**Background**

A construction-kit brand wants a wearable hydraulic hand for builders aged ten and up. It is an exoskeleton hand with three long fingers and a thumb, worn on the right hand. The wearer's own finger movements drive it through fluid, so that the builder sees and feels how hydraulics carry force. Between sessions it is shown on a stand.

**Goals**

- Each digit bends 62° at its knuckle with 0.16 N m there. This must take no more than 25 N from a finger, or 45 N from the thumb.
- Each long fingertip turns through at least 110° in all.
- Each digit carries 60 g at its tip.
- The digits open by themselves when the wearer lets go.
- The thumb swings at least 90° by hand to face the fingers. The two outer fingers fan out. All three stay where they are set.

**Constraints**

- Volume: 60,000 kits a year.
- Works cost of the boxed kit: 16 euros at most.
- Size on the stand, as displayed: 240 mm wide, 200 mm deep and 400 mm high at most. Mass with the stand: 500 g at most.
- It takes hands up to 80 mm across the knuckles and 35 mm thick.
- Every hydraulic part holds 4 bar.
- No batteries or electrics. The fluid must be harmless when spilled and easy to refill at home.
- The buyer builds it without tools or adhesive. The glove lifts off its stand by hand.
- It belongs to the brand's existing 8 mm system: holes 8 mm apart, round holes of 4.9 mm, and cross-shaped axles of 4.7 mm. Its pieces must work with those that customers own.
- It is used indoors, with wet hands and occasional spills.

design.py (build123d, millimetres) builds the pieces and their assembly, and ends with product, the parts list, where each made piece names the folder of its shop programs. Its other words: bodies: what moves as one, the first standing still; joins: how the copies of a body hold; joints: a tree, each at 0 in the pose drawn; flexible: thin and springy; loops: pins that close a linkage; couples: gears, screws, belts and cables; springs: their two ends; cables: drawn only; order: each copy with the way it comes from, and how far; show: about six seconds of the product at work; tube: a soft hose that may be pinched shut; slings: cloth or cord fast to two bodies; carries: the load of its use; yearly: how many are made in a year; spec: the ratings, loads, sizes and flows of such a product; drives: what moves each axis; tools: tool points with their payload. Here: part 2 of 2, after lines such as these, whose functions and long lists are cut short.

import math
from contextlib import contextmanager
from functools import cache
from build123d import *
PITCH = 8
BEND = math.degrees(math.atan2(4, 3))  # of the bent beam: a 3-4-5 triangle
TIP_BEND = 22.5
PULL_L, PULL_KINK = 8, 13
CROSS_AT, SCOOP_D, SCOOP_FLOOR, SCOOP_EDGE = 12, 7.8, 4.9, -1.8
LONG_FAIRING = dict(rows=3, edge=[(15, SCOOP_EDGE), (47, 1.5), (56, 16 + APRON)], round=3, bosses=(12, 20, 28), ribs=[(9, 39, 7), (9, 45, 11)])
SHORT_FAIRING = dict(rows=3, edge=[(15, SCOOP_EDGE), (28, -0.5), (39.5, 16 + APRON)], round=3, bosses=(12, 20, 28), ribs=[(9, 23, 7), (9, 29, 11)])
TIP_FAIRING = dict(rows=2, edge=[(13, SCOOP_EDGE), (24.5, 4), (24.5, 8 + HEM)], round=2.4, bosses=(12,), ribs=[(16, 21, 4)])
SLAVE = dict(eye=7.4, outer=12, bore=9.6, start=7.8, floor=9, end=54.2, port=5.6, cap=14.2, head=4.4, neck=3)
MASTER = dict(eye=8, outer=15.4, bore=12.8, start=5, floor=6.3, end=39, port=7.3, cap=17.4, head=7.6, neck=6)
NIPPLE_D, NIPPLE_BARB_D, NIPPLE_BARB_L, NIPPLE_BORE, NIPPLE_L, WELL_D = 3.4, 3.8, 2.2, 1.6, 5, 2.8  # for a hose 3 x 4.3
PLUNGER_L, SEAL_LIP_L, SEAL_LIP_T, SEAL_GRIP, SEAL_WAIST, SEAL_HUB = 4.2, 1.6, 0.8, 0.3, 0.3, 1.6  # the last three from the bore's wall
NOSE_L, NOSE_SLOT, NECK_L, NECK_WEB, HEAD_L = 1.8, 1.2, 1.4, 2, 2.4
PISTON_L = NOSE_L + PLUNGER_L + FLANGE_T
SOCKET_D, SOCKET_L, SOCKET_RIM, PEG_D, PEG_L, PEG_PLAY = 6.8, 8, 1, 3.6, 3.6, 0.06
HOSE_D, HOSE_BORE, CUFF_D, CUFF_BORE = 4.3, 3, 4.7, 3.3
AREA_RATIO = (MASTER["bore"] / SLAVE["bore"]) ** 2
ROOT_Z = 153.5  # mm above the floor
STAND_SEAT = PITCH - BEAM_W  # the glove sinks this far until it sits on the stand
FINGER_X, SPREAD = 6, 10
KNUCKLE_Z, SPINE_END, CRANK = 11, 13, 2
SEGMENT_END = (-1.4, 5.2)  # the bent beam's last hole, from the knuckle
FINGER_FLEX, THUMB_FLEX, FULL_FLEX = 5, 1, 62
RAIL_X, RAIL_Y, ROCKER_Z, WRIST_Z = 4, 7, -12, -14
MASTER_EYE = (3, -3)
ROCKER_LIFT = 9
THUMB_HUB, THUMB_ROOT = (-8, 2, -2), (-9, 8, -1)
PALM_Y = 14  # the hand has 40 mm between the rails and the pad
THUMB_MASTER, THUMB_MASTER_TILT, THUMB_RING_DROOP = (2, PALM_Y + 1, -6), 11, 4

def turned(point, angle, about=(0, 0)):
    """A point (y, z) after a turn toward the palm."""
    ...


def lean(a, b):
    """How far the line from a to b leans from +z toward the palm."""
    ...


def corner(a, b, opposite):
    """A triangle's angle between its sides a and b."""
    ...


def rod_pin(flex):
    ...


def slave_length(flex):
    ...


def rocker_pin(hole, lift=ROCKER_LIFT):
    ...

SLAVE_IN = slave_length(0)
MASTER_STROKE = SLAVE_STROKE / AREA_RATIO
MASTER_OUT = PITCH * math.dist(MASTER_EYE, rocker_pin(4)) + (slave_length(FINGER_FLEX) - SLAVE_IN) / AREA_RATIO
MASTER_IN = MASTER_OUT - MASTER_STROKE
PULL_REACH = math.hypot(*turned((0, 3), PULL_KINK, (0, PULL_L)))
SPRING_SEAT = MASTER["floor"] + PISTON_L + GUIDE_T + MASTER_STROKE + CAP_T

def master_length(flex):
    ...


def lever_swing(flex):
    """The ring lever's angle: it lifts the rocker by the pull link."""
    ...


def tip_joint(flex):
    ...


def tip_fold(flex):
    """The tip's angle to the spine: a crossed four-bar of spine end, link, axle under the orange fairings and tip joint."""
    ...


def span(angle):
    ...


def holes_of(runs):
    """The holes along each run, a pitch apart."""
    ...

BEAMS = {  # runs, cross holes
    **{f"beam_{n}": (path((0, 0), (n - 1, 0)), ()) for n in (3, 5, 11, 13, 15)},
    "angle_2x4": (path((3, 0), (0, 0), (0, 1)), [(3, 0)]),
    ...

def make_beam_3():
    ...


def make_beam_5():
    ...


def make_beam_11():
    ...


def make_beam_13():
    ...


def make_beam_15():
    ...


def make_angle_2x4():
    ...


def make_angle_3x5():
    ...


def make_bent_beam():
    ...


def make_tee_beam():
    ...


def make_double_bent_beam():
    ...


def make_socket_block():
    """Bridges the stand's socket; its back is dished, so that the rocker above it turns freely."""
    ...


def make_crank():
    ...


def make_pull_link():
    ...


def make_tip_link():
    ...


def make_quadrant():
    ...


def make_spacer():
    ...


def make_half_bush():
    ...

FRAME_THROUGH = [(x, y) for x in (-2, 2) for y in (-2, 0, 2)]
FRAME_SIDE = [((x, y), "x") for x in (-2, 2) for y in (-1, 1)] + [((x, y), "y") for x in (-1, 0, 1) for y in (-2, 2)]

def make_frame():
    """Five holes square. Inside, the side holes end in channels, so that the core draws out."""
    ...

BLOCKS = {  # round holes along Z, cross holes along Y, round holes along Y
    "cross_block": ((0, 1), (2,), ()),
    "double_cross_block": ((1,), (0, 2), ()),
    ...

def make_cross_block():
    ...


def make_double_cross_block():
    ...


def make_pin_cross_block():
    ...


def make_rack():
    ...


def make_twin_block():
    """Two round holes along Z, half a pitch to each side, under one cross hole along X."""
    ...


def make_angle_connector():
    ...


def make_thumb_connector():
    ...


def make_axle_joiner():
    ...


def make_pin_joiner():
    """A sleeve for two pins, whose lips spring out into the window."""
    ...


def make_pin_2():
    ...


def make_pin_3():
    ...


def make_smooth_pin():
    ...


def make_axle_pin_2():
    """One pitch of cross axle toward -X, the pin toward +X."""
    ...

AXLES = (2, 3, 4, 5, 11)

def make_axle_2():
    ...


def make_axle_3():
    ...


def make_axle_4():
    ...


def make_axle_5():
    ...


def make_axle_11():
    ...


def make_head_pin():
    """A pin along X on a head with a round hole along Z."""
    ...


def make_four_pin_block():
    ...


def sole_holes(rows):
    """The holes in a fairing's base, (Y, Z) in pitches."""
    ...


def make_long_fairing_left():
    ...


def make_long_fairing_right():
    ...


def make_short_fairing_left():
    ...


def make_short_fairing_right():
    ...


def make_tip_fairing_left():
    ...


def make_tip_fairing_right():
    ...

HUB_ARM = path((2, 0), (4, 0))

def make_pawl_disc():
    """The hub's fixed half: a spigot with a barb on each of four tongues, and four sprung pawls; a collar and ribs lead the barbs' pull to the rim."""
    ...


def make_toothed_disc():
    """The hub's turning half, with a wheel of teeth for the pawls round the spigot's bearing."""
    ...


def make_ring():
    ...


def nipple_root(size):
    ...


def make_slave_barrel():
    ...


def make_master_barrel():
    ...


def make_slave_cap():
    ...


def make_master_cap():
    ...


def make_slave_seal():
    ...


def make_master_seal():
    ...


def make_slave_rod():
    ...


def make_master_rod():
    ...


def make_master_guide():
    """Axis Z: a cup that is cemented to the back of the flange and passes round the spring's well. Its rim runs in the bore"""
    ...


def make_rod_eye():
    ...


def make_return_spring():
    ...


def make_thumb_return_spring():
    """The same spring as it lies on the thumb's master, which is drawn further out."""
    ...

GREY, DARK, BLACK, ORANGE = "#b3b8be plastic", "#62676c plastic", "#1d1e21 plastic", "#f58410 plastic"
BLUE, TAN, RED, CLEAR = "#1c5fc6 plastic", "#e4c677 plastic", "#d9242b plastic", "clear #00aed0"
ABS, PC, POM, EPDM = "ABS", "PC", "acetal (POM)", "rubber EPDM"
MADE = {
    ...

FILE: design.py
    "Black spacer": ("spacer", ABS, BLACK),
    "Dark spacer": ("spacer", ABS, DARK),
    "Dark half bush": ("half_bush", ABS, DARK),
    "Black frame": ("frame", ABS, BLACK),
    "Orange cross block": ("cross_block", ABS, ORANGE),
    "Grey cross block": ("cross_block", ABS, GREY),
    "Grey double cross block": ("double_cross_block", ABS, GREY),
    "Orange double cross block": ("double_cross_block", ABS, ORANGE),
    "Black pin cross block": ("pin_cross_block", ABS, BLACK),
    "Orange rack": ("rack", ABS, ORANGE),
    "Orange twin block": ("twin_block", ABS, ORANGE),
    "Dark twin block": ("twin_block", ABS, DARK),
    "Orange angle connector": ("angle_connector", ABS, ORANGE),
    "Dark angle connector": ("thumb_connector", ABS, DARK),
    "Orange axle joiner": ("axle_joiner", ABS, ORANGE),
    "Black axle joiner": ("axle_joiner", ABS, BLACK),
    "Grey pin joiner": ("pin_joiner", ABS, GREY),
    "Black pin 2": ("pin_2", POM, BLACK),
    "Blue pin 2": ("pin_2", POM, BLUE),
    "Blue pin 3": ("pin_3", POM, BLUE),
    "Black pin 3": ("pin_3", POM, BLACK),
    "Tan pin 3": ("smooth_pin", POM, TAN),
    "Blue axle pin 2": ("axle_pin_2", POM, BLUE),
    "Black axle pin 2": ("axle_pin_2", POM, BLACK),
    "Red axle 2": ("axle_2", POM, RED),
    "Grey axle 3": ("axle_3", POM, GREY),
    "Black axle 3": ("axle_3", POM, BLACK),
    "Black axle 4": ("axle_4", POM, BLACK),
    "Grey axle 5": ("axle_5", POM, GREY),
    "Grey axle 11": ("axle_11", POM, GREY),
    "Dark head pin": ("head_pin", POM, DARK),
    "Grey four-pin block": ("four_pin_block", POM, GREY),
    "Black four-pin block": ("four_pin_block", POM, BLACK),
    "Grey long fairing left": ("long_fairing_left", ABS, GREY),
    "Grey long fairing right": ("long_fairing_right", ABS, GREY),
    "Dark short fairing left": ("short_fairing_left", ABS, DARK),
    "Orange short fairing left": ("short_fairing_left", ABS, ORANGE),
    "Grey short fairing left": ("short_fairing_left", ABS, GREY),
    "Orange short fairing right": ("short_fairing_right", ABS, ORANGE),
    "Grey short fairing right": ("short_fairing_right", ABS, GREY),
    "Orange tip fairing left": ("tip_fairing_left", ABS, ORANGE),
    "Orange tip fairing right": ("tip_fairing_right", ABS, ORANGE),
    "Pawl disc": ("pawl_disc", POM, GREY),
    "Toothed disc": ("toothed_disc", PC, GREY),
    "Ring": ("ring", ABS, ORANGE),
    "Slave barrel": ("slave_barrel", ABS, CLEAR),
    "Master barrel": ("master_barrel", ABS, CLEAR),
    "Slave cap": ("slave_cap", ABS, CLEAR),
    "Master cap": ("master_cap", ABS, CLEAR),
    "Slave rod": ("slave_rod", ABS, BLACK),
    "Master rod": ("master_rod", ABS, BLACK),
    "Master guide": ("master_guide", ABS, CLEAR),
    # The plungers are of 50 Shore A, and go in with silicone grease.
    "Slave seal": ("slave_seal", EPDM, "black rubber"),
    "Master seal": ("master_seal", EPDM, "black rubber"),
    "Rod eye": ("rod_eye", ABS, BLACK),
    "Return spring": ("return_spring", "stainless steel 304", "stainless steel"),
    "Thumb return spring": ("thumb_return_spring", "stainless steel 304", "stainless steel"),
}

# The holes and studs of each mould that join pieces of one body: (middle in pitches, direction, length in pitches, kind).
X, Y, Z = (1, 0, 0), (0, 1, 0), (0, 0, 1)
THIN = ("crank", "pull_link", "tip_link", "quadrant")
HOLES = {name: [((*h, 0), Z, 0.5 if name in THIN else 1, "cross" if h in keyed else "round") for h in holes_of(runs)] for name, (runs, keyed) in BEAMS.items()}
HOLES |= {name: [((k, 0, 0), way, 1, kind) for row, way, kind in zip(rows, (Z, Y, Y), ("round", "cross", "round")) for k in row] for name, rows in BLOCKS.items()}
HOLES |= {name: [((0, 0, 0), Z, 1, "round")] for name in ("spacer", "head_pin", "rod_eye", "slave_barrel", "master_barrel")}
HOLES |= {name: [((*h, 0), Z, 1, "round") for h in holes_of(HUB_ARM)] for name in ("pawl_disc", "toothed_disc")}
HOLES |= {f"{name}_fairing_{hand}": [((0.5, y, z * out), X, 1, "round") for y, z in sole_holes(size["rows"])]
          + [((x / PITCH, size["rows"] - 1, out), Y, 1, "round") for x in size["bosses"]] + [((CROSS_AT / PITCH, 0, 0), Z, 1, "round")] * (size["rows"] > 2)
          for name, size in (("long", LONG_FAIRING), ("short", SHORT_FAIRING), ("tip", TIP_FAIRING)) for hand, out in (("left", 1), ("right", -1))}
HOLES |= {
    "frame": [((*h, 0), Z, 1, "round") for h in FRAME_THROUGH] + [((*h, 0), X if way == "x" else Y, 1, "round") for h, way in FRAME_SIDE],
    "twin_block": [((-0.5, 0, 0), Z, 1, "round"), ((0.5, 0, 0), Z, 1, "round"), ((0, 1, 0), X, 1, "cross")],
    "angle_connector": [((-1, 0, 0), X, 1, "cross")], "thumb_connector": [((-1, 0, 0), X, 1, "cross")],
    "half_bush": [((0, 0, 0), Z, 0.5, "cross")], "axle_joiner": [((0, 0, 0), X, 3, "cross")],
    "pin_joiner": [((0, 0, 0), X, 2, "round")], "ring": [((0, 0, 0), Y, 2, "cross")]}
KEYED, LIPPED, PLAIN = ("cross", "press"), ("round", "snap"), ("round", "press")  # a stud's kind of hole, and how it holds there
SHANKS = {"pin_2": (LIPPED, LIPPED), "pin_3": (LIPPED, PLAIN, LIPPED), "smooth_pin": (LIPPED, None, LIPPED), "axle_pin_2": (KEYED, LIPPED)}
STUDS = {f"axle_{n}": [((0, 0, 0), X, n, KEYED)] for n in AXLES}
STUDS |= {name: [((k - 0.5, 0, 0), X, 1, kind) for k, kind in enumerate(kinds) if kind] for name, kinds in SHANKS.items()}
STUDS |= {"head_pin": [((1, 0, 0), X, 1, LIPPED)], "four_pin_block": [((x, y, 0), Y, 1, LIPPED) for x in (0, 2) for y in (-1, 1)]}
SLANT = Vector(X).rotate(Axis.Z, TIP_BEND)
STUDS |= {"angle_connector": [(2 * SLANT, SLANT, 1, PLAIN), (3 * SLANT, SLANT, 1, LIPPED)], "thumb_connector": [(2 * SLANT, SLANT, 1, LIPPED)]}

# ================================================================ building instructions
WAYS = {sign + name: Vector(way) * (1 if sign == "+" else -1) for name, way in zip("xyz", (X, Y, Z)) for sign in "+-"}
TRAVEL, WATER_D = 26, 1
# The rings swivel, and the hubs are set by hand, until a neighbour or the table stops them.
RING_SWING, THUMB_RING_SWING, THUMB_SWING, SPREADS = [-147, 89], [-139, 86], [-2, 103], {"index": [-13, 97], "outer": [-13, 128]}
# A finger's ring moves twice as far as its master. Spring and seals take 5 to 8 N at the ring, and 60 g on the tip 5 N more.
# 20 N on the ring gives 1.8 bar and 11 N at the slave's rod; 34 N gives 4 bar and 27 N. The thumb has no lever, and pushes twice as hard.
PEAK_BAR, SLAVE_RATED, SLAVE_PEAK, SLAVE_SPEED, PAYLOAD_KG = 4, 11, 27, 40, 0.06
places, built, bodies, order = {}, {}, {"stand": []}, []
joins, joints, loops, couples, springs, slings, drives, tools, water, flows = ([] for _ in range(10))
routes = {}
benches = [order]  # the steps of the model, then those of each group that is being built aside


def toward(sign, axis):
    return ("+" if sign > 0 else "-") + axis


def plain(vector):
    return [round(v, 9) for v in vector]


class Link:
    """A body of the model, and the grid on which its pieces are counted out."""

    def __init__(self, body, place):
        self.body, self.place = body, place

    def at(self, spot=(0, 0, 0), flex=0.0, body=None, turn=(0, 0, 0)):
        return Link(body or self.body, self.place * Pos(Vector(spot) * PITCH) * Rot(-flex, 0, 0) * Rot(*turn))

    def point(self, spot=(0, 0, 0)):
        return plain(self.at(spot).place.position)

    def way(self, name):
        return plain((self.place * Pos(WAYS[name])).position - self.place.position)

    def put(self, piece, spot, along, side=None, source=None, travel=TRAVEL, **how):
        """Adds a copy with its X along and its Y to the side; it comes from the source."""
        side = side or ("+z" if along[1] != "z" else "+y")
        places.setdefault(piece, []).append(self.at(spot).place * Plane((0, 0, 0), x_dir=WAYS[along], z_dir=WAYS[along].cross(WAYS[side])).location)
        name = f"{piece}-{len(places[piece])}"
        bodies.setdefault(self.body, []).append(name)
        built[name] = self.body
        benches[-1].append({"put": [name], **({"from": self.way(source), "travel": travel} if source else {}), **how})
        return name

    @contextmanager
    def aside(self, name, source=None, travel=TRAVEL):
        """What is put inside is built aside, and then comes from the source as one."""
        benches.append([])
        yield
        order.append({"group": name, "steps": benches.pop()})
        benches[-1].append({"put": ["@" + name], **({"from": self.way(source), "travel": travel} if source else {})})

    def joint(self, name, on, kind="hinge", axis="-x", **more):
        joints.append({"name": name, "type": kind, "on": on.body, "moves": self.body, "at": self.point(), "axis": self.way(axis), **more})

    def loop(self, other, spot):
        loops.append({"between": [self.body, other.body], "at": self.point(spot), "axis": self.way("+x")})


def cylinder(kind, size, digit, mount, length, source, swings=True):
    """A cylinder as the factory closes it; mount has the barrel's eye on its x axis and the rod along z.
    Before it is built in, it is pumped under water, nipple up, until no more air comes; the narrow nipple then keeps the water in."""
    name, Name = f"{digit} {kind}", kind.capitalize()
    tube = mount.at(body=f"{name} barrel" if swings else None)
    rod = mount.at((0, 0, length / PITCH), body=f"{name} rod")
    nose = size["floor"] - (SLAVE_IN if size is SLAVE else MASTER_IN)
    with tube.aside(name, source):
        piston = rod.put(f"{Name} rod", (0, 0, nose / PITCH), "+z")
        seal = rod.put(f"{Name} seal", (0, 0, (nose + NOSE_L + PLUNGER_L) / PITCH), "+x", "-y", "-z", 10)
        if size is MASTER:
            joins.append([rod.put("Master guide", (0, 0, (nose + PISTON_L) / PITCH), "+x", "+y", "+z", 45), piston, "glue"])
        shell = tube.put(f"{Name} barrel", (0, 0, 0), "+z", "+y", "-z", 50)
        lid = tube.put(f"{Name} cap", (0, 0, size["end"] / PITCH), "+x", "+y", "+z", 45)
        if size is MASTER:
            coil = rod.put("Thumb return spring" if digit == "thumb" else "Return spring", (0, 0, (SPRING_SEAT - length) / PITCH), "+x", "+y", "+z", 40)
            springs.append({"copy": coil, "from": [tube.body, tube.point((0, 0, SPRING_SEAT / PITCH))], "to": [rod.body, rod.point((0, 0, -SOCKET_L / PITCH))]})
        eye = rod.put("Rod eye", (0, 0, 0), "+z", "+y", "+z")
    joins.extend([[seal, piston, "snap"], [lid, shell, "snap"], [eye, piston, "glue"]])
    if swings:
        tube.joint(f"{name} swing", mount)
    port = tube.at((0, -(nipple_root(size) + NIPPLE_L) / PITCH, size["port"] / PITCH))
    return dict(rod=rod, tube=tube, port=port, barrel=shell, piston=piston, room=tube.point((0, (1 - size["bore"] / 2) / PITCH, (size["floor"] + NOSE_L / 2) / PITCH)))


def finger_ring(name, carrier, hinge, source, swing):
    """A ring on a red axle; hinge has the axle on its x axis and the ring toward +y."""
    ring = hinge.at(body=f"{name} ring")
    ring.put("Ring", (0, 0, 0), "+y", "+x", source)
    ring.put("Red axle 2", (0, 0, 0), "+x", source="-x", travel=17)
    ring.joint(f"{name} ring", carrier, range=swing, holds_by="hand", posed=True)


def rail_unit(name, x, hand):
    """A rail with its ring lever, pull link, rocker and master. Its pins point toward the hand's side of x, and it comes from the other."""
    rail = glove.at((x, 0, 0))
    near, far, collar = toward(-hand, "x"), toward(hand, "x"), -hand / 2
    pivot, swing = (RAIL_Y, 0), lever_swing(FINGER_FLEX)
    top = turned((-CRANK, 0), swing, pivot)
    hang = lean(top, rocker_pin(3)) - corner(PULL_L, PULL_REACH, 3)
    lever = rail.at((0, *pivot), swing, f"{name} lever")
    rocker = rail.at((0, RAIL_Y, ROCKER_Z), ROCKER_LIFT, f"{name} rocker")
    link = rail.at((0, *top), hang, f"{name} pull link")
    crank = link.at((0, 0, PULL_L), PULL_KINK)

    def side(s):
        out = toward(s, "x")
        rail.put("Grey angle 3x5", (s, RAIL_Y, -3), "-y", "-z", out)
        rail.put("Grey beam 5", (s, RAIL_Y, -6), "-z", "+y", out)
        rocker.put("Grey beam 5", (s, 0, 0), "-y", "+z", out)
        lever.put("Dark angle 2x4", (s, 1, 0), "-y", "+z", out)

    with rail.aside(f"{name} rail", near):
        rail.put("Grey beam 15", (0, RAIL_Y, 0), "-z", "+y")
        for z in (-3, -5, -7, -9):
            rail.put("Blue pin 3", (collar, RAIL_Y, z), far, source=near)
        for turning in (lever, rocker):
            turning.put("Tan pin 3", (collar, 0, 0), far, source=near)
        side(-hand)
        rail.put("Tan pin 3", (collar, *MASTER_EYE), far, source=far)
        rocker.put("Tan pin 3", (collar, -4, 0), far, source=far)
        mount = rail.at((0, *MASTER_EYE), lean(MASTER_EYE, rocker_pin(4)), turn=(0, 0, 180))
        master = cylinder("master", MASTER, name, mount, master_length(FINGER_FLEX), near)
        for z in (0, 1):
            lever.put("Blue pin 3", (collar, 1, z), far, source=far)
        lever.put("Dark angle 3x5", (0, 1, 4), "-z", "+y", far)
        lever.put("Grey axle 3", (0, -2, 0), "+x", source=far)
        with rail.aside(f"{name} link", far):
            link.put("Pull link", (0, 0, PULL_L), "-z", "+y")
            crank.put("Red axle 2", (0, 0, 0), "+x", source="-x")
            crank.put("Grey crank", (-0.75, 0, 0), "+z", "+y", "-x")
            crank.put("Red axle 2", (0, 0, 1), "+x", source="-x")
            crank.put("Grey double cross block", (0, 0, 1), "+z", "+x", "+x")
            crank.put("Grey crank", (0.75, 0, 0), "+z", "+y", "+x")
            crank.put("Grey axle 3", (0, 0, 3), "+x", source="+x")
        side(hand)
        finger_ring(name, lever, lever.at((0, 3, 4), -swing), "+y", RING_SWING)
    lever.joint(f"{name} lever", rail, range=span(lever_swing), holds_by="hand")
    link.joint(f"{name} pull link", lever)
    rocker.joint(f"{name} rocker", rail)
    crank.loop(rocker, (0, 0, 3))
    master["rod"].loop(rocker, (0, 0, 0))
    return master


def fairing_name(colour, kind, s):
    return f"{colour} {kind} fairing {'left' if s < 0 else 'right'}"


def grey_shell(name, segment, kind, s):
    """One half of the first segment: a fairing with the block for the rod's pin and the block for the knuckle's axle."""
    with segment.aside(f"{name} grey shell {toward(s, 'x')}", toward(s, "x")):
        segment.put(fairing_name("Grey", kind, s), (s, -3, -1.5), "+z", "+y")
        segment.put("Blue axle pin 2", (s, -1, -1.5), "+z", source="-z")
        segment.put("Grey cross block", (s, -3, -2), "+y", "+z", "-z")
        for z in (1, 2):  # a pin in each of the block's holes: the slave's peak pulls the first with 26 N
            segment.put("Black pin 2", (2 * s, -0.5, z), "+y", "+x", "+y")
        segment.put("Grey cross block", (2 * s, 0, 2), "-z", "+x", "+y")


def orange_shell(name, orange, s):
    """One half of the second segment: a fairing with the head for the tip's axle, the block for the link and the stud for the tip."""
    with orange.aside(f"{name} orange shell {toward(s, 'x')}", toward(s, "x")):
        orange.put(fairing_name("Orange", "short", s), (s / 2, -2, 0.5), "+z", "+y")
        orange.put("Dark head pin", (1.5 * s, 0, 0), "+z", "+y", "-z")
        for z in (2, 3):
            orange.put("Black pin 2", (1.5 * s, 0.5, z), "+y", "+x", "+y")
        orange.put("Orange cross block", (1.5 * s, 1, 3), "-z", "+x", "+y")
        orange.put("Blue axle pin 2", (s / 2, -1, 1.5), "-z", source="+z")
        orange.put("Orange angle connector", (s / 2, -1, 3), "+z", "+y", "+z")
        if s < 0:
            orange.put("Black pin 2", (0, -2, 2), "+x", source="+x")


def nail(name, tip):
    """The pointed end: two quadrants between two blocks, locked to the twin block by an axle."""
    with tip.aside(f"{name} nail", "-y"):
        tip.put("Grey axle 3", (0, -1, 4), "+x")
        for s in (-1, 1):
            tip.put("Orange quadrant", (s / 4, -1, 4), "+z", "+y", toward(s, "x"))
            tip.put("Orange double cross block", (s, -1, 2), "+z", "+x", toward(s, "x"))
    return tip.put("Grey axle 3", (0, -1, 2), "+x", source="-x")


def root_bracket(name, root, flex, pins, core):
    """Two angle beams with the spine and the slave between them; core puts what lies in the middle."""
    root.put("Grey angle 3x5", (-1, 0, 0), "+z", "-y")
    for y, z in pins:
        root.put("Blue pin 3", (-0.5, y, z), "+x", source="+x")
    core()
    root.put("Tan pin 3", (-0.5, -CRANK, 0), "+x", source="+x")
    slave = cylinder("slave", SLAVE, name, root.at((0, -CRANK, 0), lean((-CRANK, 0), rod_pin(flex))), slave_length(flex), "+x")
    root.put("Grey angle 3x5", (1, 0, 0), "+z", "-y", "+x")
    segment = root.at((0, 0, KNUCKLE_Z), flex, f"{name} segment")
    segment.put("Tan pin 3", (-0.5, -CRANK, -CRANK), "+x", source="-x")
    segment.put("Grey axle 5", (0, 0, 0), "+x", source="-x")
    segment.joint(f"{name} knuckle", root, range=[-flex, FULL_FLEX - flex])
    slave["rod"].loop(segment, (0, 0, 0))
    return segment, slave


def finger(name, root):
    """A long finger: the slave tips the grey segment, and two links from the spine's end fold the orange one."""
    def core():
        root.put("Grey four-pin block", (0, 0, 0), "+z", "+x", "+x")
        root.put("Grey beam 11", (0, 0, SPINE_END), "-z", "+y", "+x")

    anchor, pivot, fold = (0, SPINE_END), tip_joint(FINGER_FLEX), tip_fold(FINGER_FLEX)
    link = root.at((0, *anchor), lean(anchor, turned((1, 1), fold, pivot)), f"{name} tip link")
    orange = root.at((0, *pivot), fold, f"{name} tip")
    tip = orange.at((0, -1, 3), TIP_BEND)
    with root.aside(name, "-y"):
        segment, slave = root_bracket(name, root, FINGER_FLEX, [(0, 1), (0, 3), (0, 4)], core)
        link.put("Red axle 2", (0, 0, 0), "+x", source="-x")
        for s in (-1, 1):
            link.put("Tip link", (0.75 * s, 0, 0), "+z", "+y", toward(s, "x"))
            segment.put("Dark spacer", (s, 0, 0), "+z", "+y", toward(s, "x"))
        with segment.aside(f"{name} tip", "-y", 40):
            segment.put("Grey bent beam", (0, -3, -2), "+z", "+y")
            segment.put("Blue pin 3", (-0.5, -3, 0), "+x", source="-x")
            end = segment.at((0, *SEGMENT_END), BEND)
            end.put("Black axle 4", (0, 0, 0), "+x", source="-x", travel=34)
            for s in (-1, 1):
                end.put("Dark half bush", (0.75 * s, 0, 0), "+z", "+y", toward(s, "x"))
                orange_shell(name, orange, s)
            tip.put("Orange twin block", (0, 0, 2), "+x", "-y", "+z")
            for s in (-1, 1):
                tip.put(fairing_name("Orange", "tip", -s), (s / 2, 1, 2.5), "+z", "-y", "+z")
            nail(name, tip)
        orange.put("Black axle 4", (0, 1, 1), "+x", source="-x", travel=34)
        for s in (-1, 1):
            grey_shell(name, segment, "long", s)
        segment.put("Black axle 3", (0, -3, -2), "+x", source="-x")
        root.put("Blue pin 3", (0, 0.5, 0), "+y", "+x", "+y")  # it reaches through the seat into a head on the arch
        root.put("Black pin 2", (0, 0.5, 2), "+y", source="+y")
    orange.joint(f"{name} tip", segment, range=[0, span(lambda flex: tip_fold(flex) - flex)[1]])
    link.joint(f"{name} tip link", root)
    orange.loop(link, (0, 1, 1))
    tools.append({"on": f"Orange quadrant-{len(places['Orange quadrant'])}", "at": tip.point((0, -1, 6)), "payload_kg": PAYLOAD_KG})
    return slave


def thumb(root):
    """The thumb has one knuckle; its tip is fixed to the grey segment."""
    def core():
        root.put("Grey cross block", (0, -1, 0), "+y", "+z", "+x")
        root.put("Grey beam 11", (0, 0, KNUCKLE_Z), "-z", "+y", "+x")

    with root.aside("thumb", "-x"):
        segment, slave = root_bracket("thumb", root, THUMB_FLEX, [(-1, 0), (0, 0), (0, 1), (0, 4)], core)
        for s in (-1, 1):
            segment.put("Dark half bush", (0.75 * s, 0, 0), "+z", "+y", toward(s, "x"))
        segment.put("Grey quadrant", (-1.25, 0, 0), "+z", "-y", "-x")
        segment.put("Black axle 3", (0, -2, 0), "+x", source="+x")
        segment.put("Dark twin block", (0, -1, 0), "+x", "-y", "+x")
        segment.put("Grey quadrant", (1.25, 0, 0), "+z", "-y", "+x")
        grey_shell("thumb", segment, "short", -1)
        for z in (-2, 0):
            segment.put("Blue pin 3", (-0.5, -3, z), "+x", source="+x")
        segment.put("Grey beam 5", (0, -3, -2), "+z", "+y", "+x")
        grey_shell("thumb", segment, "short", 1)
        tip = segment.at((0, -1, 2), TIP_BEND).at((0, -1, -1))
        for s in (-1, 1):
            segment.put("Blue axle pin 2", (s / 2, -1, 0.5), "-z", source="+z")
            segment.put("Dark angle connector", (s / 2, -1, 2), "+z", "+y", "+z")
        with tip.aside("thumb tip", "+z"):
            tip.put("Orange twin block", (0, 0, 2), "+x", "-y")
            for s in (-1, 1):
                tip.put("Black pin 2", (s / 2, 0, 2.5), "+z", source="+z")
                tip.put(fairing_name("Orange", "tip", -s), (s / 2, 1, 2.5), "+z", "-y", "+z")
        nail("thumb", tip)
    tools.append({"on": f"Orange quadrant-{len(places['Orange quadrant'])}", "at": tip.point((0, -1, 6)), "payload_kg": PAYLOAD_KG})
    return slave


def click_hub(name, fixed, turning, arm, axis, swing):
    """Two discs about the links' z axes, held by the spigot's grip and the pawls; the fixed arm points along +x, the other along arm."""
    pawls = fixed.put("Pawl disc", (0, 0, 0), "+x", "+y", "-z" if benches[-1] else None)
    teeth = turning.put("Toothed disc", (0, 0, 0), *arm, "+z")
    joins.append([teeth, pawls, "snap"])
    turning.joint(name, fixed, axis=axis, range=swing, holds_by=[pawls, teeth])


def body_frame():
    """Three rail units, tied by the wrist bar and four-pin blocks, with the side beams and the arch over the knuckles."""
    masters = {"middle": rail_unit("middle", 0, 1)}
    glove.put("Blue pin 3", (-0.5, RAIL_Y, WRIST_Z), "+x", source="-x")
    for s, name in ((-1, "index"), (1, "outer")):
        out, inward = toward(s, "x"), toward(-s, "x")
        glove.put("Grey four-pin block", (2 * s, 4, -3), "+y", "+x", out)
        glove.put("Grey pin joiner", (1.5 * s, RAIL_Y, WRIST_Z), "+x", "+y", out)
        glove.put("Blue pin 3", (2.5 * s, RAIL_Y, WRIST_Z), out, source=out)
        glove.put("Grey angle 2x4", (3 * s, RAIL_Y, WRIST_Z + 1), "-y", "-z", out)
        glove.put("Black pin 2", (3.5 * s, RAIL_Y, WRIST_Z + 1), out, source=out)
        masters[name] = rail_unit(name, RAIL_X * s, -s)
        for z in (-6, -10):
            glove.put("Blue pin 3", (5.5 * s, RAIL_Y, z), inward, source=out)
        glove.put("Grey double bent beam", (6 * s, RAIL_Y, -11), "+z", "+y", out)
        glove.put("Black pin 2", (6.5 * s, 10, -3), out, source=out)
        glove.put("Blue axle pin 2", (6.5 * s, 11, -3), out, source=out)
        glove.put("Grey beam 5", (7 * s, 10, -3), "+y", "+z", out)
        for y in (PALM_Y - 2, PALM_Y):
            glove.put("Black pin 2", (6.5 * s, y, -3), out, source=inward)
        glove.put("Black four-pin block", (6 * s, PALM_Y - 2, -3), "+y", "+z", inward)
        glove.put("Blue pin 3", (6 * s, PALM_Y - 1, -3.5), "+z", source="-z")
        glove.put("Blue pin 3", (2 * s, 4, -2.5), "+z", source="+z")
        with glove.aside(f"arch {out}", "+z"):
            glove.put("Grey angle 3x5", (6 * s, 2, -3), "+y", inward)
            for x, y in ((5, 2), (4, 2), (6, 4)):
                glove.put("Blue pin 3", (x * s, y, -2.5), "+z", source="+z")
            for y in (2, 6):
                glove.put("Black pin 2", (6 * s, y, -2.5), "+z", source="+z")
            glove.put("Grey beam 11", (6 * s, 4, -2), "+y", "+x", "+z")
            if s < 0:
                hub = glove.at(THUMB_HUB, 180)
                click_hub("thumb swing", hub, hub.at(body="thumb root"), ("-y", "+x"), "-z", THUMB_SWING)
            else:
                glove.put("Grey beam 3", (4, 2, -2), "+x", "+y", "+z")
    glove.put("Grey beam 5", (-2, 4, -2), "+x", "+y", "+z")
    for y in (4, 2):
        glove.put("Grey beam 13", (-6, y, -1), "+x", "+y", "+z")
    return masters


def cage(x, y, z):
    """The frame round the thumb's master, hung from the palm bar."""
    glove.put("Black frame", (x, y, z), "+y", "+z")
    glove.put("Blue pin 3", (x, PALM_Y, z + 2.5), "+z", source="+z")
    glove.put("Black pin 2", (x, y + 1, z + 2.5), "+z", source="+z")
    glove.put("Black angle 2x4", (x, PALM_Y, z + 3), "+y", "+x", "+z")
    glove.put("Black pin 2", (x + 1, PALM_Y, z + 3.5), "+z", source="+z")
    for level in (-2, 0, 2):
        glove.put("Black pin 2" if level < 0 else "Black pin 3", (x - 0.5, y + 2, z + level), "-x", source="-x")
    glove.put("Black beam 5", (x - 1, y + 2, z + 2), "-z", "+y", "-x")
    for level in (0, 2):
        glove.put("Black spacer", (x - 2, y + 2, z + level), "+y", "+z", "-x")

def palm():
    """The palm bar with its pad, and the thumb's master, which lies across the palm behind it."""
    x, y, z = THUMB_MASTER
    for s in (-1, 1):
        glove.put("Grey angle 3x5", (6 * s, PALM_Y, -4), toward(-s, "x"), "-y", "-z")
    for k in (-5, 2):
        glove.put("Black pin 2", (k, PALM_Y, -3.5), "+z", source="+z")
    for k in (-4, -2):
        glove.put("Blue pin 3", (k, PALM_Y, -3.5), "-z", source="+z")
    glove.put("Dark beam 11", (-5, PALM_Y, -3), "+x", "+y", "+z")
    glove.put("Dark short fairing left", (-4, PALM_Y, -4.5), "-z", "+x", "-z")
    with glove.aside("palm", "-z", 50):
        # The thumb's 68 N at most go through two blocks into an angle that lies flat on the bar, on three pins with their slits the stiff way.
        glove.put("Black pin cross block", (x + 2, y - 1, z), "-x", "+y")
        glove.put("Blue pin 3", (x, y - 0.5, z), "+y", source="+y")
        mount = glove.at(THUMB_MASTER, turn=(0, -90 - THUMB_MASTER_TILT, -90))
        master = cylinder("master", MASTER, "thumb", mount, master_length(THUMB_FLEX), "-x", swings=False)
        glove.put("Black pin cross block", (x + 2, y + 1, z), "-x", "+y", "+y")
        glove.put("Black pin 2", (x + 1, y + 1, z + 0.5), "+z", source="+z")
        for k in (1, 2):
            glove.put("Blue pin 3", (x + k, PALM_Y, z + 0.5), "+z", source="+z")
        glove.put("Black angle 3x5", (x + 1, PALM_Y, z + 1), "+x", "+y", "+z")
        glove.put("Blue pin 3", (x + 3, PALM_Y, z + 1.5), "+z", source="+z")
        with glove.aside("cage", "-x", 70):
            cage(x - 3, y, z - 1)
    roller = glove.at((x - 3, y, z - 2), body="cage roller")  # the master's barrel lies on it
    roller.put("Black axle joiner", (0, 0, 0), "+y", source="+x", travel=10)
    roller.put("Grey axle 5", (0, 0, 0), "+y", source="+y", travel=42)
    roller.joint("cage roller", glove, axis="+y")
    finger_ring("thumb", master["rod"], master["rod"].at(flex=THUMB_MASTER_TILT - THUMB_RING_DROOP - 90), "+y", THUMB_RING_SWING)
    return master


def knuckle_row():
    """The seats of the three fingers, pinned to heads on the arch; then the orange guard."""
    for x in (-FINGER_X, *range(-3, 4), FINGER_X):
        glove.put("Dark head pin", (x, 2, 0), "-z", "+x", "+z")
    for x in (-3, -2, -1, 1, 2, 3):
        glove.put("Black pin 3" if abs(x) == 3 else "Black pin 2", (x, 1.5, 0), "-y", "+x", "-y")  # its slit stands upright, where it is stiff against the finger's load
    glove.put("Grey tee beam", (0, 1, 0), "+z", "+x", "-y")
    roots = {"middle": glove}
    for s, name in ((-1, "index"), (1, "outer")):
        roots[name] = glove.at((FINGER_X * s, 0, 0), body=f"{name} root", turn=(0, SPREAD * s, 0))
        with glove.aside(f"{name} hub", "-y"):
            click_hub(f"{name} spread", glove.at((FINGER_X * s, 1, 0), -90, turn=(0, 0, 90 + 90 * s)), roots[name].at((0, 1, 0), -90), ("+y", "-x"), toward(-s, "z"), SPREADS[name])
    with glove.aside("guard", "-y"):
        glove.put("Orange axle joiner", (0, 0, -5), "+x")
        for s in (-1, 1):
            out = toward(s, "x")
            glove.put("Grey axle 3", (2 * s, 0, -5), "+x", source=out)
            glove.put("Orange double bent beam", (2 * s, 0, -5), "-z", "+y", out)
            glove.put("Orange rack", (3 * s, 0, 0), "-z", "+x", out)
    glove.put("Orange axle joiner", (0, 4, WRIST_Z + 1), "+x", source="-z")
    for s in (-1, 1):
        glove.put("Grey axle 3", (2 * s, 4, WRIST_Z + 1), "+x", source=toward(s, "x"))
    return roots


def thumb_arm():
    """The arm on the thumb's hub, and the two cranks that lock the thumb to its end."""
    arm, (x, y, z) = glove.at(body="thumb root"), THUMB_HUB
    for k in (2, 4):
        arm.put("Black pin 2", (x, y + k, z + 0.5), "+z", source="+z")
    arm.put("Grey angle 2x4", (x, y + 2, z + 1), "+y", "+x", "+z")
    slave = thumb(arm.at(THUMB_ROOT, turn=(0, 0, -90)))
    for k in (5, 6):
        arm.put("Red axle 2", (x, y + k, z + 1), "+z", source="-z")
    for s in (-1, 1):
        arm.put("Grey crank", (x, y + 5, z + 1 + 0.75 * s), "+y", "+x", toward(s, "z"), 10)
    return slave


def display_stand():
    """Four legs on a frame. The glove's rails drop into a socket on each side, its wrist lies on the frame, and it lifts straight out."""
    stand = Link("stand", Pos(0, 0, ROOT_Z + WRIST_Z * PITCH + STAND_SEAT))
    with stand.aside("stand", "-z"):
        stand.put("Black frame", (0, 4, 0), "+x", "+y")
        for s in (-1, 1):
            out, inward = toward(s, "x"), toward(-s, "x")
            stand.put("Blue pin 2", (2.5 * s, 3, 0), out, source=out)
            stand.put("Blue pin 3", (2.5 * s, 5, 0), out, source=out)
            stand.put("Black beam 5", (3 * s, 2, 0), "+y", "+z", out)
            stand.put("Blue pin 3", (3.5 * s, 2, 0), out, source=out)
            stand.put("Black spacer", (4 * s, 2, 0), "+y", "+z", out)
            stand.put("Black pin 2", (3.5 * s, 4, 0), out, source=out)
            stand.put("Black angle 2x4", (4 * s, RAIL_Y - 1, 0), "-y", "+z", out)
            stand.put("Blue axle pin 2", (4.5 * s, 3, 0), out, source=out)
            stand.at((5 * s, 2, 0), 90 - BEND).put("Black bent beam", (0, 0, -6), "+z", "+y", out)
            for z in (0, 1):
                stand.put("Black pin 2", (4.5 * s, RAIL_Y - 1, z), out, source=out)
            stand.put("Socket block", (5 * s, RAIL_Y, 1), "+y", "-z", out)
            for z in (0, 1):
                stand.put("Black pin 2", (4.5 * s, RAIL_Y + 1, z), out, source=inward)
            stand.put("Black angle 2x4", (4 * s, RAIL_Y + 1, 0), "+y", "+z", inward)
            stand.put("Blue pin 2", (4.5 * s, 10, 0), out, source=out)
            stand.put("Black axle pin 2", (4.5 * s, 11, 0), out, source=out)
            stand.at((5 * s, 11, 0), BEND - 90).put("Black bent beam", (0, 0, -6), "+z", "-y", out)
        stand.put("Grey axle 11", (0, 9, 0), "+x", source="-x", travel=90)
    glove.joint("lift", stand, "slide", "+z", range=[0, 30], lifts_off=True)


def plugged():
    """Each pin that is snapped or pressed into a round hole, and each axle that is pressed into a cross hole."""
    def ports(table):
        for piece, copies in places.items():
            for number, place in enumerate(copies, 1):
                for middle, way, length, kind in table.get(MADE.get(piece, [None])[0], ()):
                    yield f"{piece}-{number}", (place * Pos(Vector(middle) * PITCH)).position, (place * Pos(Vector(way))).position - place.position, length * PITCH, kind

    holes = [(piece, tuple(q), *rest) for piece, q, *rest in ports(HOLES)]
    for stud, p, way, length, (kind, join) in ports(STUDS):
        middle = tuple(p)
        for piece, q, axis, depth, shape in holes:
            if kind == shape and piece != stud and built[piece] == built[stud] and math.dist(q, middle) < (length + depth) / 2 - 1:
                if max((p - q).cross(way).length, axis.cross(way).length) < 0.05:
                    yield *sorted((stud, piece), key=list(built).index, reverse=True), join


def circuit(name, master, slave, flex, leads, guides=()):
    """A master and its slave, the hose between their nipples, and the water in it from piston to piston.
    The hose leaves each nipple straight for its lead, and is drawn toward the guides; both are in pitches."""
    pushed = MASTER_OUT - master_length(flex)
    stroke = [-pushed, MASTER_STROKE - pushed]
    master["rod"].joint(f"{name} master", master["tube"], "slide", "-z", range=[round(end, 2) for end in stroke])
    slave["rod"].joint(f"{name} slave", slave["tube"], "slide", "+z", range=[round(AREA_RATIO * end, 2) for end in stroke])
    couples.append({"follows": f"{name} slave", "drive": f"{name} master", "ratio": round(AREA_RATIO, 3), "cable": True})
    drives.append({"joint": f"{name} slave", "by": [slave["barrel"], slave["piston"]], "rated": SLAVE_RATED, "peak": SLAVE_PEAK, "speed": SLAVE_SPEED})
    start, end = slave["port"], master["port"]
    curve = Bezier(*map(Vector, [start.point(), start.point((0, -leads[0], 0)), *map(glove.point, guides), end.point((0, -leads[1], 0)), end.point()]))
    routes[name] = curve
    # The hose is led through the frame, filled, and pushed over the barbs with the master right out and the digit straight;
    # it bends between them as a sling would
    line = Link("glove", Location()).put(f"{name.capitalize()} hose", (0, 0, 0), "+x", "+y", in_place="threaded")
    joins.extend([line, unit["barrel"], "press"] for unit in (slave, master))
    slings.append([line, start.body, end.body])
    steps = round(curve.length / PITCH)
    water.append({"d": WATER_D, "finish": CLEAR, "through": [
        [slave["rod"].body, slave["room"]], [start.body, start.point(), start.way("-y")], *[["glove", plain(curve @ (k / steps))] for k in range(1, steps)],
        [end.body, end.point(), end.way("+y")], [master["rod"].body, master["room"]]]})
    flows.append({"of": "water", "bar": PEAK_BAR, "in": master["room"], "out": slave["room"], "bore": WATER_D})


def hose(name):
    """A hose as it lies, stretched over a nipple at each end."""
    curve = routes[name]
    with BuildPart(mode=Mode.PRIVATE) as piece:
        with BuildSketch(Plane(curve @ 0, z_dir=curve % 0)):
            Circle(HOSE_D / 2)
            Circle(HOSE_BORE / 2, mode=Mode.SUBTRACT)
        sweep(path=curve)
        for end, way in ((0, -1), (1, 1)):
            with BuildSketch(Plane(curve @ end, z_dir=curve % end)):
                Circle(CUFF_D / 2)
                Circle(CUFF_BORE / 2, mode=Mode.SUBTRACT)
            extrude(amount=way * (NIPPLE_L - 0.4))
    return piece.part


def make_index_hose():
    return hose("index")


def make_middle_hose():
    return hose("middle")


def make_outer_hose():
    return hose("outer")


def make_thumb_hose():
    return hose("thumb")


glove = Link("glove", Pos(0, 0, ROOT_Z))
masters = body_frame() | {"thumb": palm()}
roots = knuckle_row()
slaves = {name: finger(name, root) for name, root in roots.items()} | {"thumb": thumb_arm()}
for name, x in (("index", -7), ("middle", 0), ("outer", 5.8)):
    circuit(name, masters[name], slaves[name], FINGER_FLEX, (2.3, 5), [(x, -5.9, -3.3)])
# The thumb's hose has a loop behind the palm, which pays out as the thumb swings
circuit("thumb", masters["thumb"], slaves["thumb"], THUMB_FLEX, (4, 5.5), [(-18.5, 16.5, -4), (2.5, 18.5, -3.5), (-1, 12, -13), (-9, 26.5, 12), (18.5, 9, -6)])
display_stand()
joins += [list(join) for join in dict.fromkeys(plugged())]
for joint in joints:  # fanned out, the index finger closes on the thumb
    if joint["name"] in ("index lever", "index master", "index slave", "index knuckle", "index tip"):
        joint["after"] = {"index spread": -SPREAD}
TOGETHER = {"index spread": -SPREAD, "outer spread": -SPREAD}
FIST = {"index lever": 33, "middle lever": 33, "outer lever": 33, "thumb master": 5}
PINCH = {"index lever": 20.5, "middle lever": 10, "outer lever": 5, "thumb master": 11.3}
OPEN = dict.fromkeys(FIST, 0)

if __name__ == "__main__":
    beam_3 = make_beam_3()
    beam_5 = make_beam_5()
    beam_11 = make_beam_11()
    beam_13 = make_beam_13()
    beam_15 = make_beam_15()
    angle_2x4 = make_angle_2x4()
    angle_3x5 = make_angle_3x5()
    bent_beam = make_bent_beam()
    tee_beam = make_tee_beam()
    double_bent_beam = make_double_bent_beam()
    socket_block = make_socket_block()
    crank = make_crank()
    pull_link = make_pull_link()
    tip_link = make_tip_link()
    quadrant = make_quadrant()
    spacer = make_spacer()
    half_bush = make_half_bush()
    frame = make_frame()
    cross_block = make_cross_block()
    double_cross_block = make_double_cross_block()
    pin_cross_block = make_pin_cross_block()
    rack = make_rack()
    twin_block = make_twin_block()
    finger_connector = make_angle_connector()
    thumb_connector = make_thumb_connector()
    axle_joiner = make_axle_joiner()
    pin_joiner = make_pin_joiner()
    pin_2 = make_pin_2()
    pin_3 = make_pin_3()
    smooth_pin = make_smooth_pin()
    axle_pin_2 = make_axle_pin_2()
    axle_2 = make_axle_2()
    axle_3 = make_axle_3()
    axle_4 = make_axle_4()
    axle_5 = make_axle_5()
    axle_11 = make_axle_11()
    head_pin = make_head_pin()
    four_pin_block = make_four_pin_block()
    long_fairing_left = make_long_fairing_left()
    long_fairing_right = make_long_fairing_right()
    short_fairing_left = make_short_fairing_left()
    short_fairing_right = make_short_fairing_right()
    tip_fairing_left = make_tip_fairing_left()
    tip_fairing_right = make_tip_fairing_right()
    pawl_disc = make_pawl_disc()
    toothed_disc = make_toothed_disc()
    ring_piece = make_ring()
    slave_barrel = make_slave_barrel()
    master_barrel = make_master_barrel()
    slave_cap = make_slave_cap()
    master_cap = make_master_cap()
    slave_rod = make_slave_rod()
    master_rod = make_master_rod()
    master_guide = make_master_guide()
    rod_eye = make_rod_eye()
    return_spring = make_return_spring()
    thumb_return_spring = make_thumb_return_spring()
    master_seal = make_master_seal()
    slave_seal = make_slave_seal()
    index_hose = make_index_hose()
    middle_hose = make_middle_hose()
    outer_hose = make_outer_hose()
    thumb_hose = make_thumb_hose()
    assembly = Compound(children=[
        *[place * beam_3 for place in places["Grey beam 3"]],  # Grey beam 3
        *[place * beam_5 for place in places["Grey beam 5"]],  # Grey beam 5
        *[place * beam_5 for place in places["Black beam 5"]],  # Black beam 5
        *[place * beam_11 for place in places["Grey beam 11"]],  # Grey beam 11
        *[place * beam_11 for place in places["Dark beam 11"]],  # Dark beam 11
        *[place * beam_13 for place in places["Grey beam 13"]],  # Grey beam 13
        *[place * beam_15 for place in places["Grey beam 15"]],  # Grey beam 15
        *[place * angle_2x4 for place in places["Dark angle 2x4"]],  # Dark angle 2x4
        *[place * angle_2x4 for place in places["Grey angle 2x4"]],  # Grey angle 2x4
        *[place * angle_2x4 for place in places["Black angle 2x4"]],  # Black angle 2x4
        *[place * angle_3x5 for place in places["Grey angle 3x5"]],  # Grey angle 3x5
        *[place * angle_3x5 for place in places["Dark angle 3x5"]],  # Dark angle 3x5
        *[place * angle_3x5 for place in places["Black angle 3x5"]],  # Black angle 3x5
        *[place * bent_beam for place in places["Grey bent beam"]],  # Grey bent beam
        *[place * bent_beam for place in places["Black bent beam"]],  # Black bent beam
        *[place * tee_beam for place in places["Grey tee beam"]],  # Grey tee beam
        *[place * double_bent_beam for place in places["Grey double bent beam"]],  # Grey double bent beam
        *[place * double_bent_beam for place in places["Orange double bent beam"]],  # Orange double bent beam
        *[place * socket_block for place in places["Socket block"]],  # Socket block
        *[place * crank for place in places["Grey crank"]],  # Grey crank
        *[place * pull_link for place in places["Pull link"]],  # Pull link
        *[place * tip_link for place in places["Tip link"]],  # Tip link
        *[place * quadrant for place in places["Orange quadrant"]],  # Orange quadrant
        *[place * quadrant for place in places["Grey quadrant"]],  # Grey quadrant
        *[place * spacer for place in places["Black spacer"]],  # Black spacer
        *[place * spacer for place in places["Dark spacer"]],  # Dark spacer
        *[place * half_bush for place in places["Dark half bush"]],  # Dark half bush
        *[place * frame for place in places["Black frame"]],  # Black frame
        *[place * cross_block for place in places["Orange cross block"]],  # Orange cross block
        *[place * cross_block for place in places["Grey cross block"]],  # Grey cross block
        *[place * double_cross_block for place in places["Grey double cross block"]],  # Grey double cross block
        *[place * double_cross_block for place in places["Orange double cross block"]],  # Orange double cross block
        *[place * pin_cross_block for place in places["Black pin cross block"]],  # Black pin cross block
        *[place * rack for place in places["Orange rack"]],  # Orange rack
        *[place * twin_block for place in places["Orange twin block"]],  # Orange twin block
        *[place * twin_block for place in places["Dark twin block"]],  # Dark twin block
        *[place * finger_connector for place in places["Orange angle connector"]],  # Orange angle connector
        *[place * thumb_connector for place in places["Dark angle connector"]],  # Dark angle connector
        *[place * axle_joiner for place in places["Orange axle joiner"]],  # Orange axle joiner
        *[place * axle_joiner for place in places["Black axle joiner"]],  # Black axle joiner
        *[place * pin_joiner for place in places["Grey pin joiner"]],  # Grey pin joiner
        *[place * pin_2 for place in places["Black pin 2"]],  # Black pin 2
        *[place * pin_2 for place in places["Blue pin 2"]],  # Blue pin 2
        *[place * pin_3 for place in places["Blue pin 3"]],  # Blue pin 3
        *[place * pin_3 for place in places["Black pin 3"]],  # Black pin 3
        *[place * smooth_pin for place in places["Tan pin 3"]],  # Tan pin 3
        *[place * axle_pin_2 for place in places["Blue axle pin 2"]],  # Blue axle pin 2
        *[place * axle_pin_2 for place in places["Black axle pin 2"]],  # Black axle pin 2
        *[place * axle_2 for place in places["Red axle 2"]],  # Red axle 2
        *[place * axle_3 for place in places["Grey axle 3"]],  # Grey axle 3
        *[place * axle_3 for place in places["Black axle 3"]],  # Black axle 3
        *[place * axle_4 for place in places["Black axle 4"]],  # Black axle 4
        *[place * axle_5 for place in places["Grey axle 5"]],  # Grey axle 5
        *[place * axle_11 for place in places["Grey axle 11"]],  # Grey axle 11
        *[place * head_pin for place in places["Dark head pin"]],  # Dark head pin
        *[place * four_pin_block for place in places["Grey four-pin block"]],  # Grey four-pin block
        *[place * four_pin_block for place in places["Black four-pin block"]],  # Black four-pin block
        *[place * long_fairing_left for place in places["Grey long fairing left"]],  # Grey long fairing left
        *[place * long_fairing_right for place in places["Grey long fairing right"]],  # Grey long fairing right
        *[place * short_fairing_left for place in places["Dark short fairing left"]],  # Dark short fairing left
        *[place * short_fairing_left for place in places["Orange short fairing left"]],  # Orange short fairing left
        *[place * short_fairing_left for place in places["Grey short fairing left"]],  # Grey short fairing left
        *[place * short_fairing_right for place in places["Orange short fairing right"]],  # Orange short fairing right
        *[place * short_fairing_right for place in places["Grey short fairing right"]],  # Grey short fairing right
        *[place * tip_fairing_left for place in places["Orange tip fairing left"]],  # Orange tip fairing left
        *[place * tip_fairing_right for place in places["Orange tip fairing right"]],  # Orange tip fairing right
        *[place * pawl_disc for place in places["Pawl disc"]],  # Pawl disc
        *[place * toothed_disc for place in places["Toothed disc"]],  # Toothed disc
        *[place * ring_piece for place in places["Ring"]],  # Ring
        *[place * slave_barrel for place in places["Slave barrel"]],  # Slave barrel
        *[place * master_barrel for place in places["Master barrel"]],  # Master barrel
        *[place * slave_cap for place in places["Slave cap"]],  # Slave cap
        *[place * master_cap for place in places["Master cap"]],  # Master cap
        *[place * slave_rod for place in places["Slave rod"]],  # Slave rod
        *[place * master_rod for place in places["Master rod"]],  # Master rod
        *[place * master_guide for place in places["Master guide"]],  # Master guide
        *[place * rod_eye for place in places["Rod eye"]],  # Rod eye
        *[place * return_spring for place in places["Return spring"]],  # Return spring
        *[place * thumb_return_spring for place in places["Thumb return spring"]],  # Thumb return spring
        *[place * master_seal for place in places["Master seal"]],  # Master seal
        *[place * slave_seal for place in places["Slave seal"]],  # Slave seal
        *[place * index_hose for place in places["Index hose"]],  # Index hose
        *[place * middle_hose for place in places["Middle hose"]],  # Middle hose
        *[place * outer_hose for place in places["Outer hose"]],  # Outer hose
        *[place * thumb_hose for place in places["Thumb hose"]],  # Thumb hose
    ])

product = {
    "name": "Construction kit",
    "yearly": 60000,
    # Of the smooth pins only the legs are flexible, which spring in to pass the eyes that turn on them
    "pieces": {name: {"folder": folder, "material": material, "finish": finish} | ({"flexible": True} if folder == "smooth_pin" else {})
               for name, (folder, material, finish) in MADE.items()} | {
        f"{name.capitalize()} hose": {"bought": "polyurethane hose 3 x 4.3, 8 bar", "material": "TPU", "finish": CLEAR, "tube": HOSE_D} for name in routes},
    "bodies": bodies,
    "drives": drives,
    "joins": joins,
    "joints": joints,
    "loops": loops,
    "couples": couples,
    "springs": springs,
    "slings": slings,
    # No electrics: the wearer's fingers are the supply. Each ring pushes its master (bore 12.8), whose water runs
    # through one hose to that digit's slave (bore 9.6); the master's spring draws it back and opens the digit.
    "cables": water,
    "tools": tools,
    "order": order,
    "carries": [{"on": [tool["on"]], "newtons": 0.6, "way": way} for tool, way in zip(tools, [[0, -1, 0]] * 3 + [[-1, 0, 0]])],
    "show": [
        {"move": TOGETHER | {"thumb swing": 40}, "seconds": 0.8},
        {"move": TOGETHER | FIST, "seconds": 1.4},
        {"move": TOGETHER | OPEN, "seconds": 1},
        {"move": TOGETHER | {"thumb swing": 0}, "seconds": 0.5},
        {"move": TOGETHER | PINCH, "seconds": 1.1},
        {"move": TOGETHER | OPEN, "seconds": 0.8},
        {"move": dict.fromkeys(TOGETHER, 0), "seconds": 0.5}],
    "spec": {
        "size": [208, 180, None],
        "grams": 365,
        "work": [{"drive": f"{name} lever", "by": "finger", "out": f"{name} knuckle", "travel": FULL_FLEX, "newtons": 160} for name in roots],
        "flows": flows,
        "loads": [{"in": end["barrel"], "bar": PEAK_BAR} for end in (*masters.values(), *slaves.values())]},
}
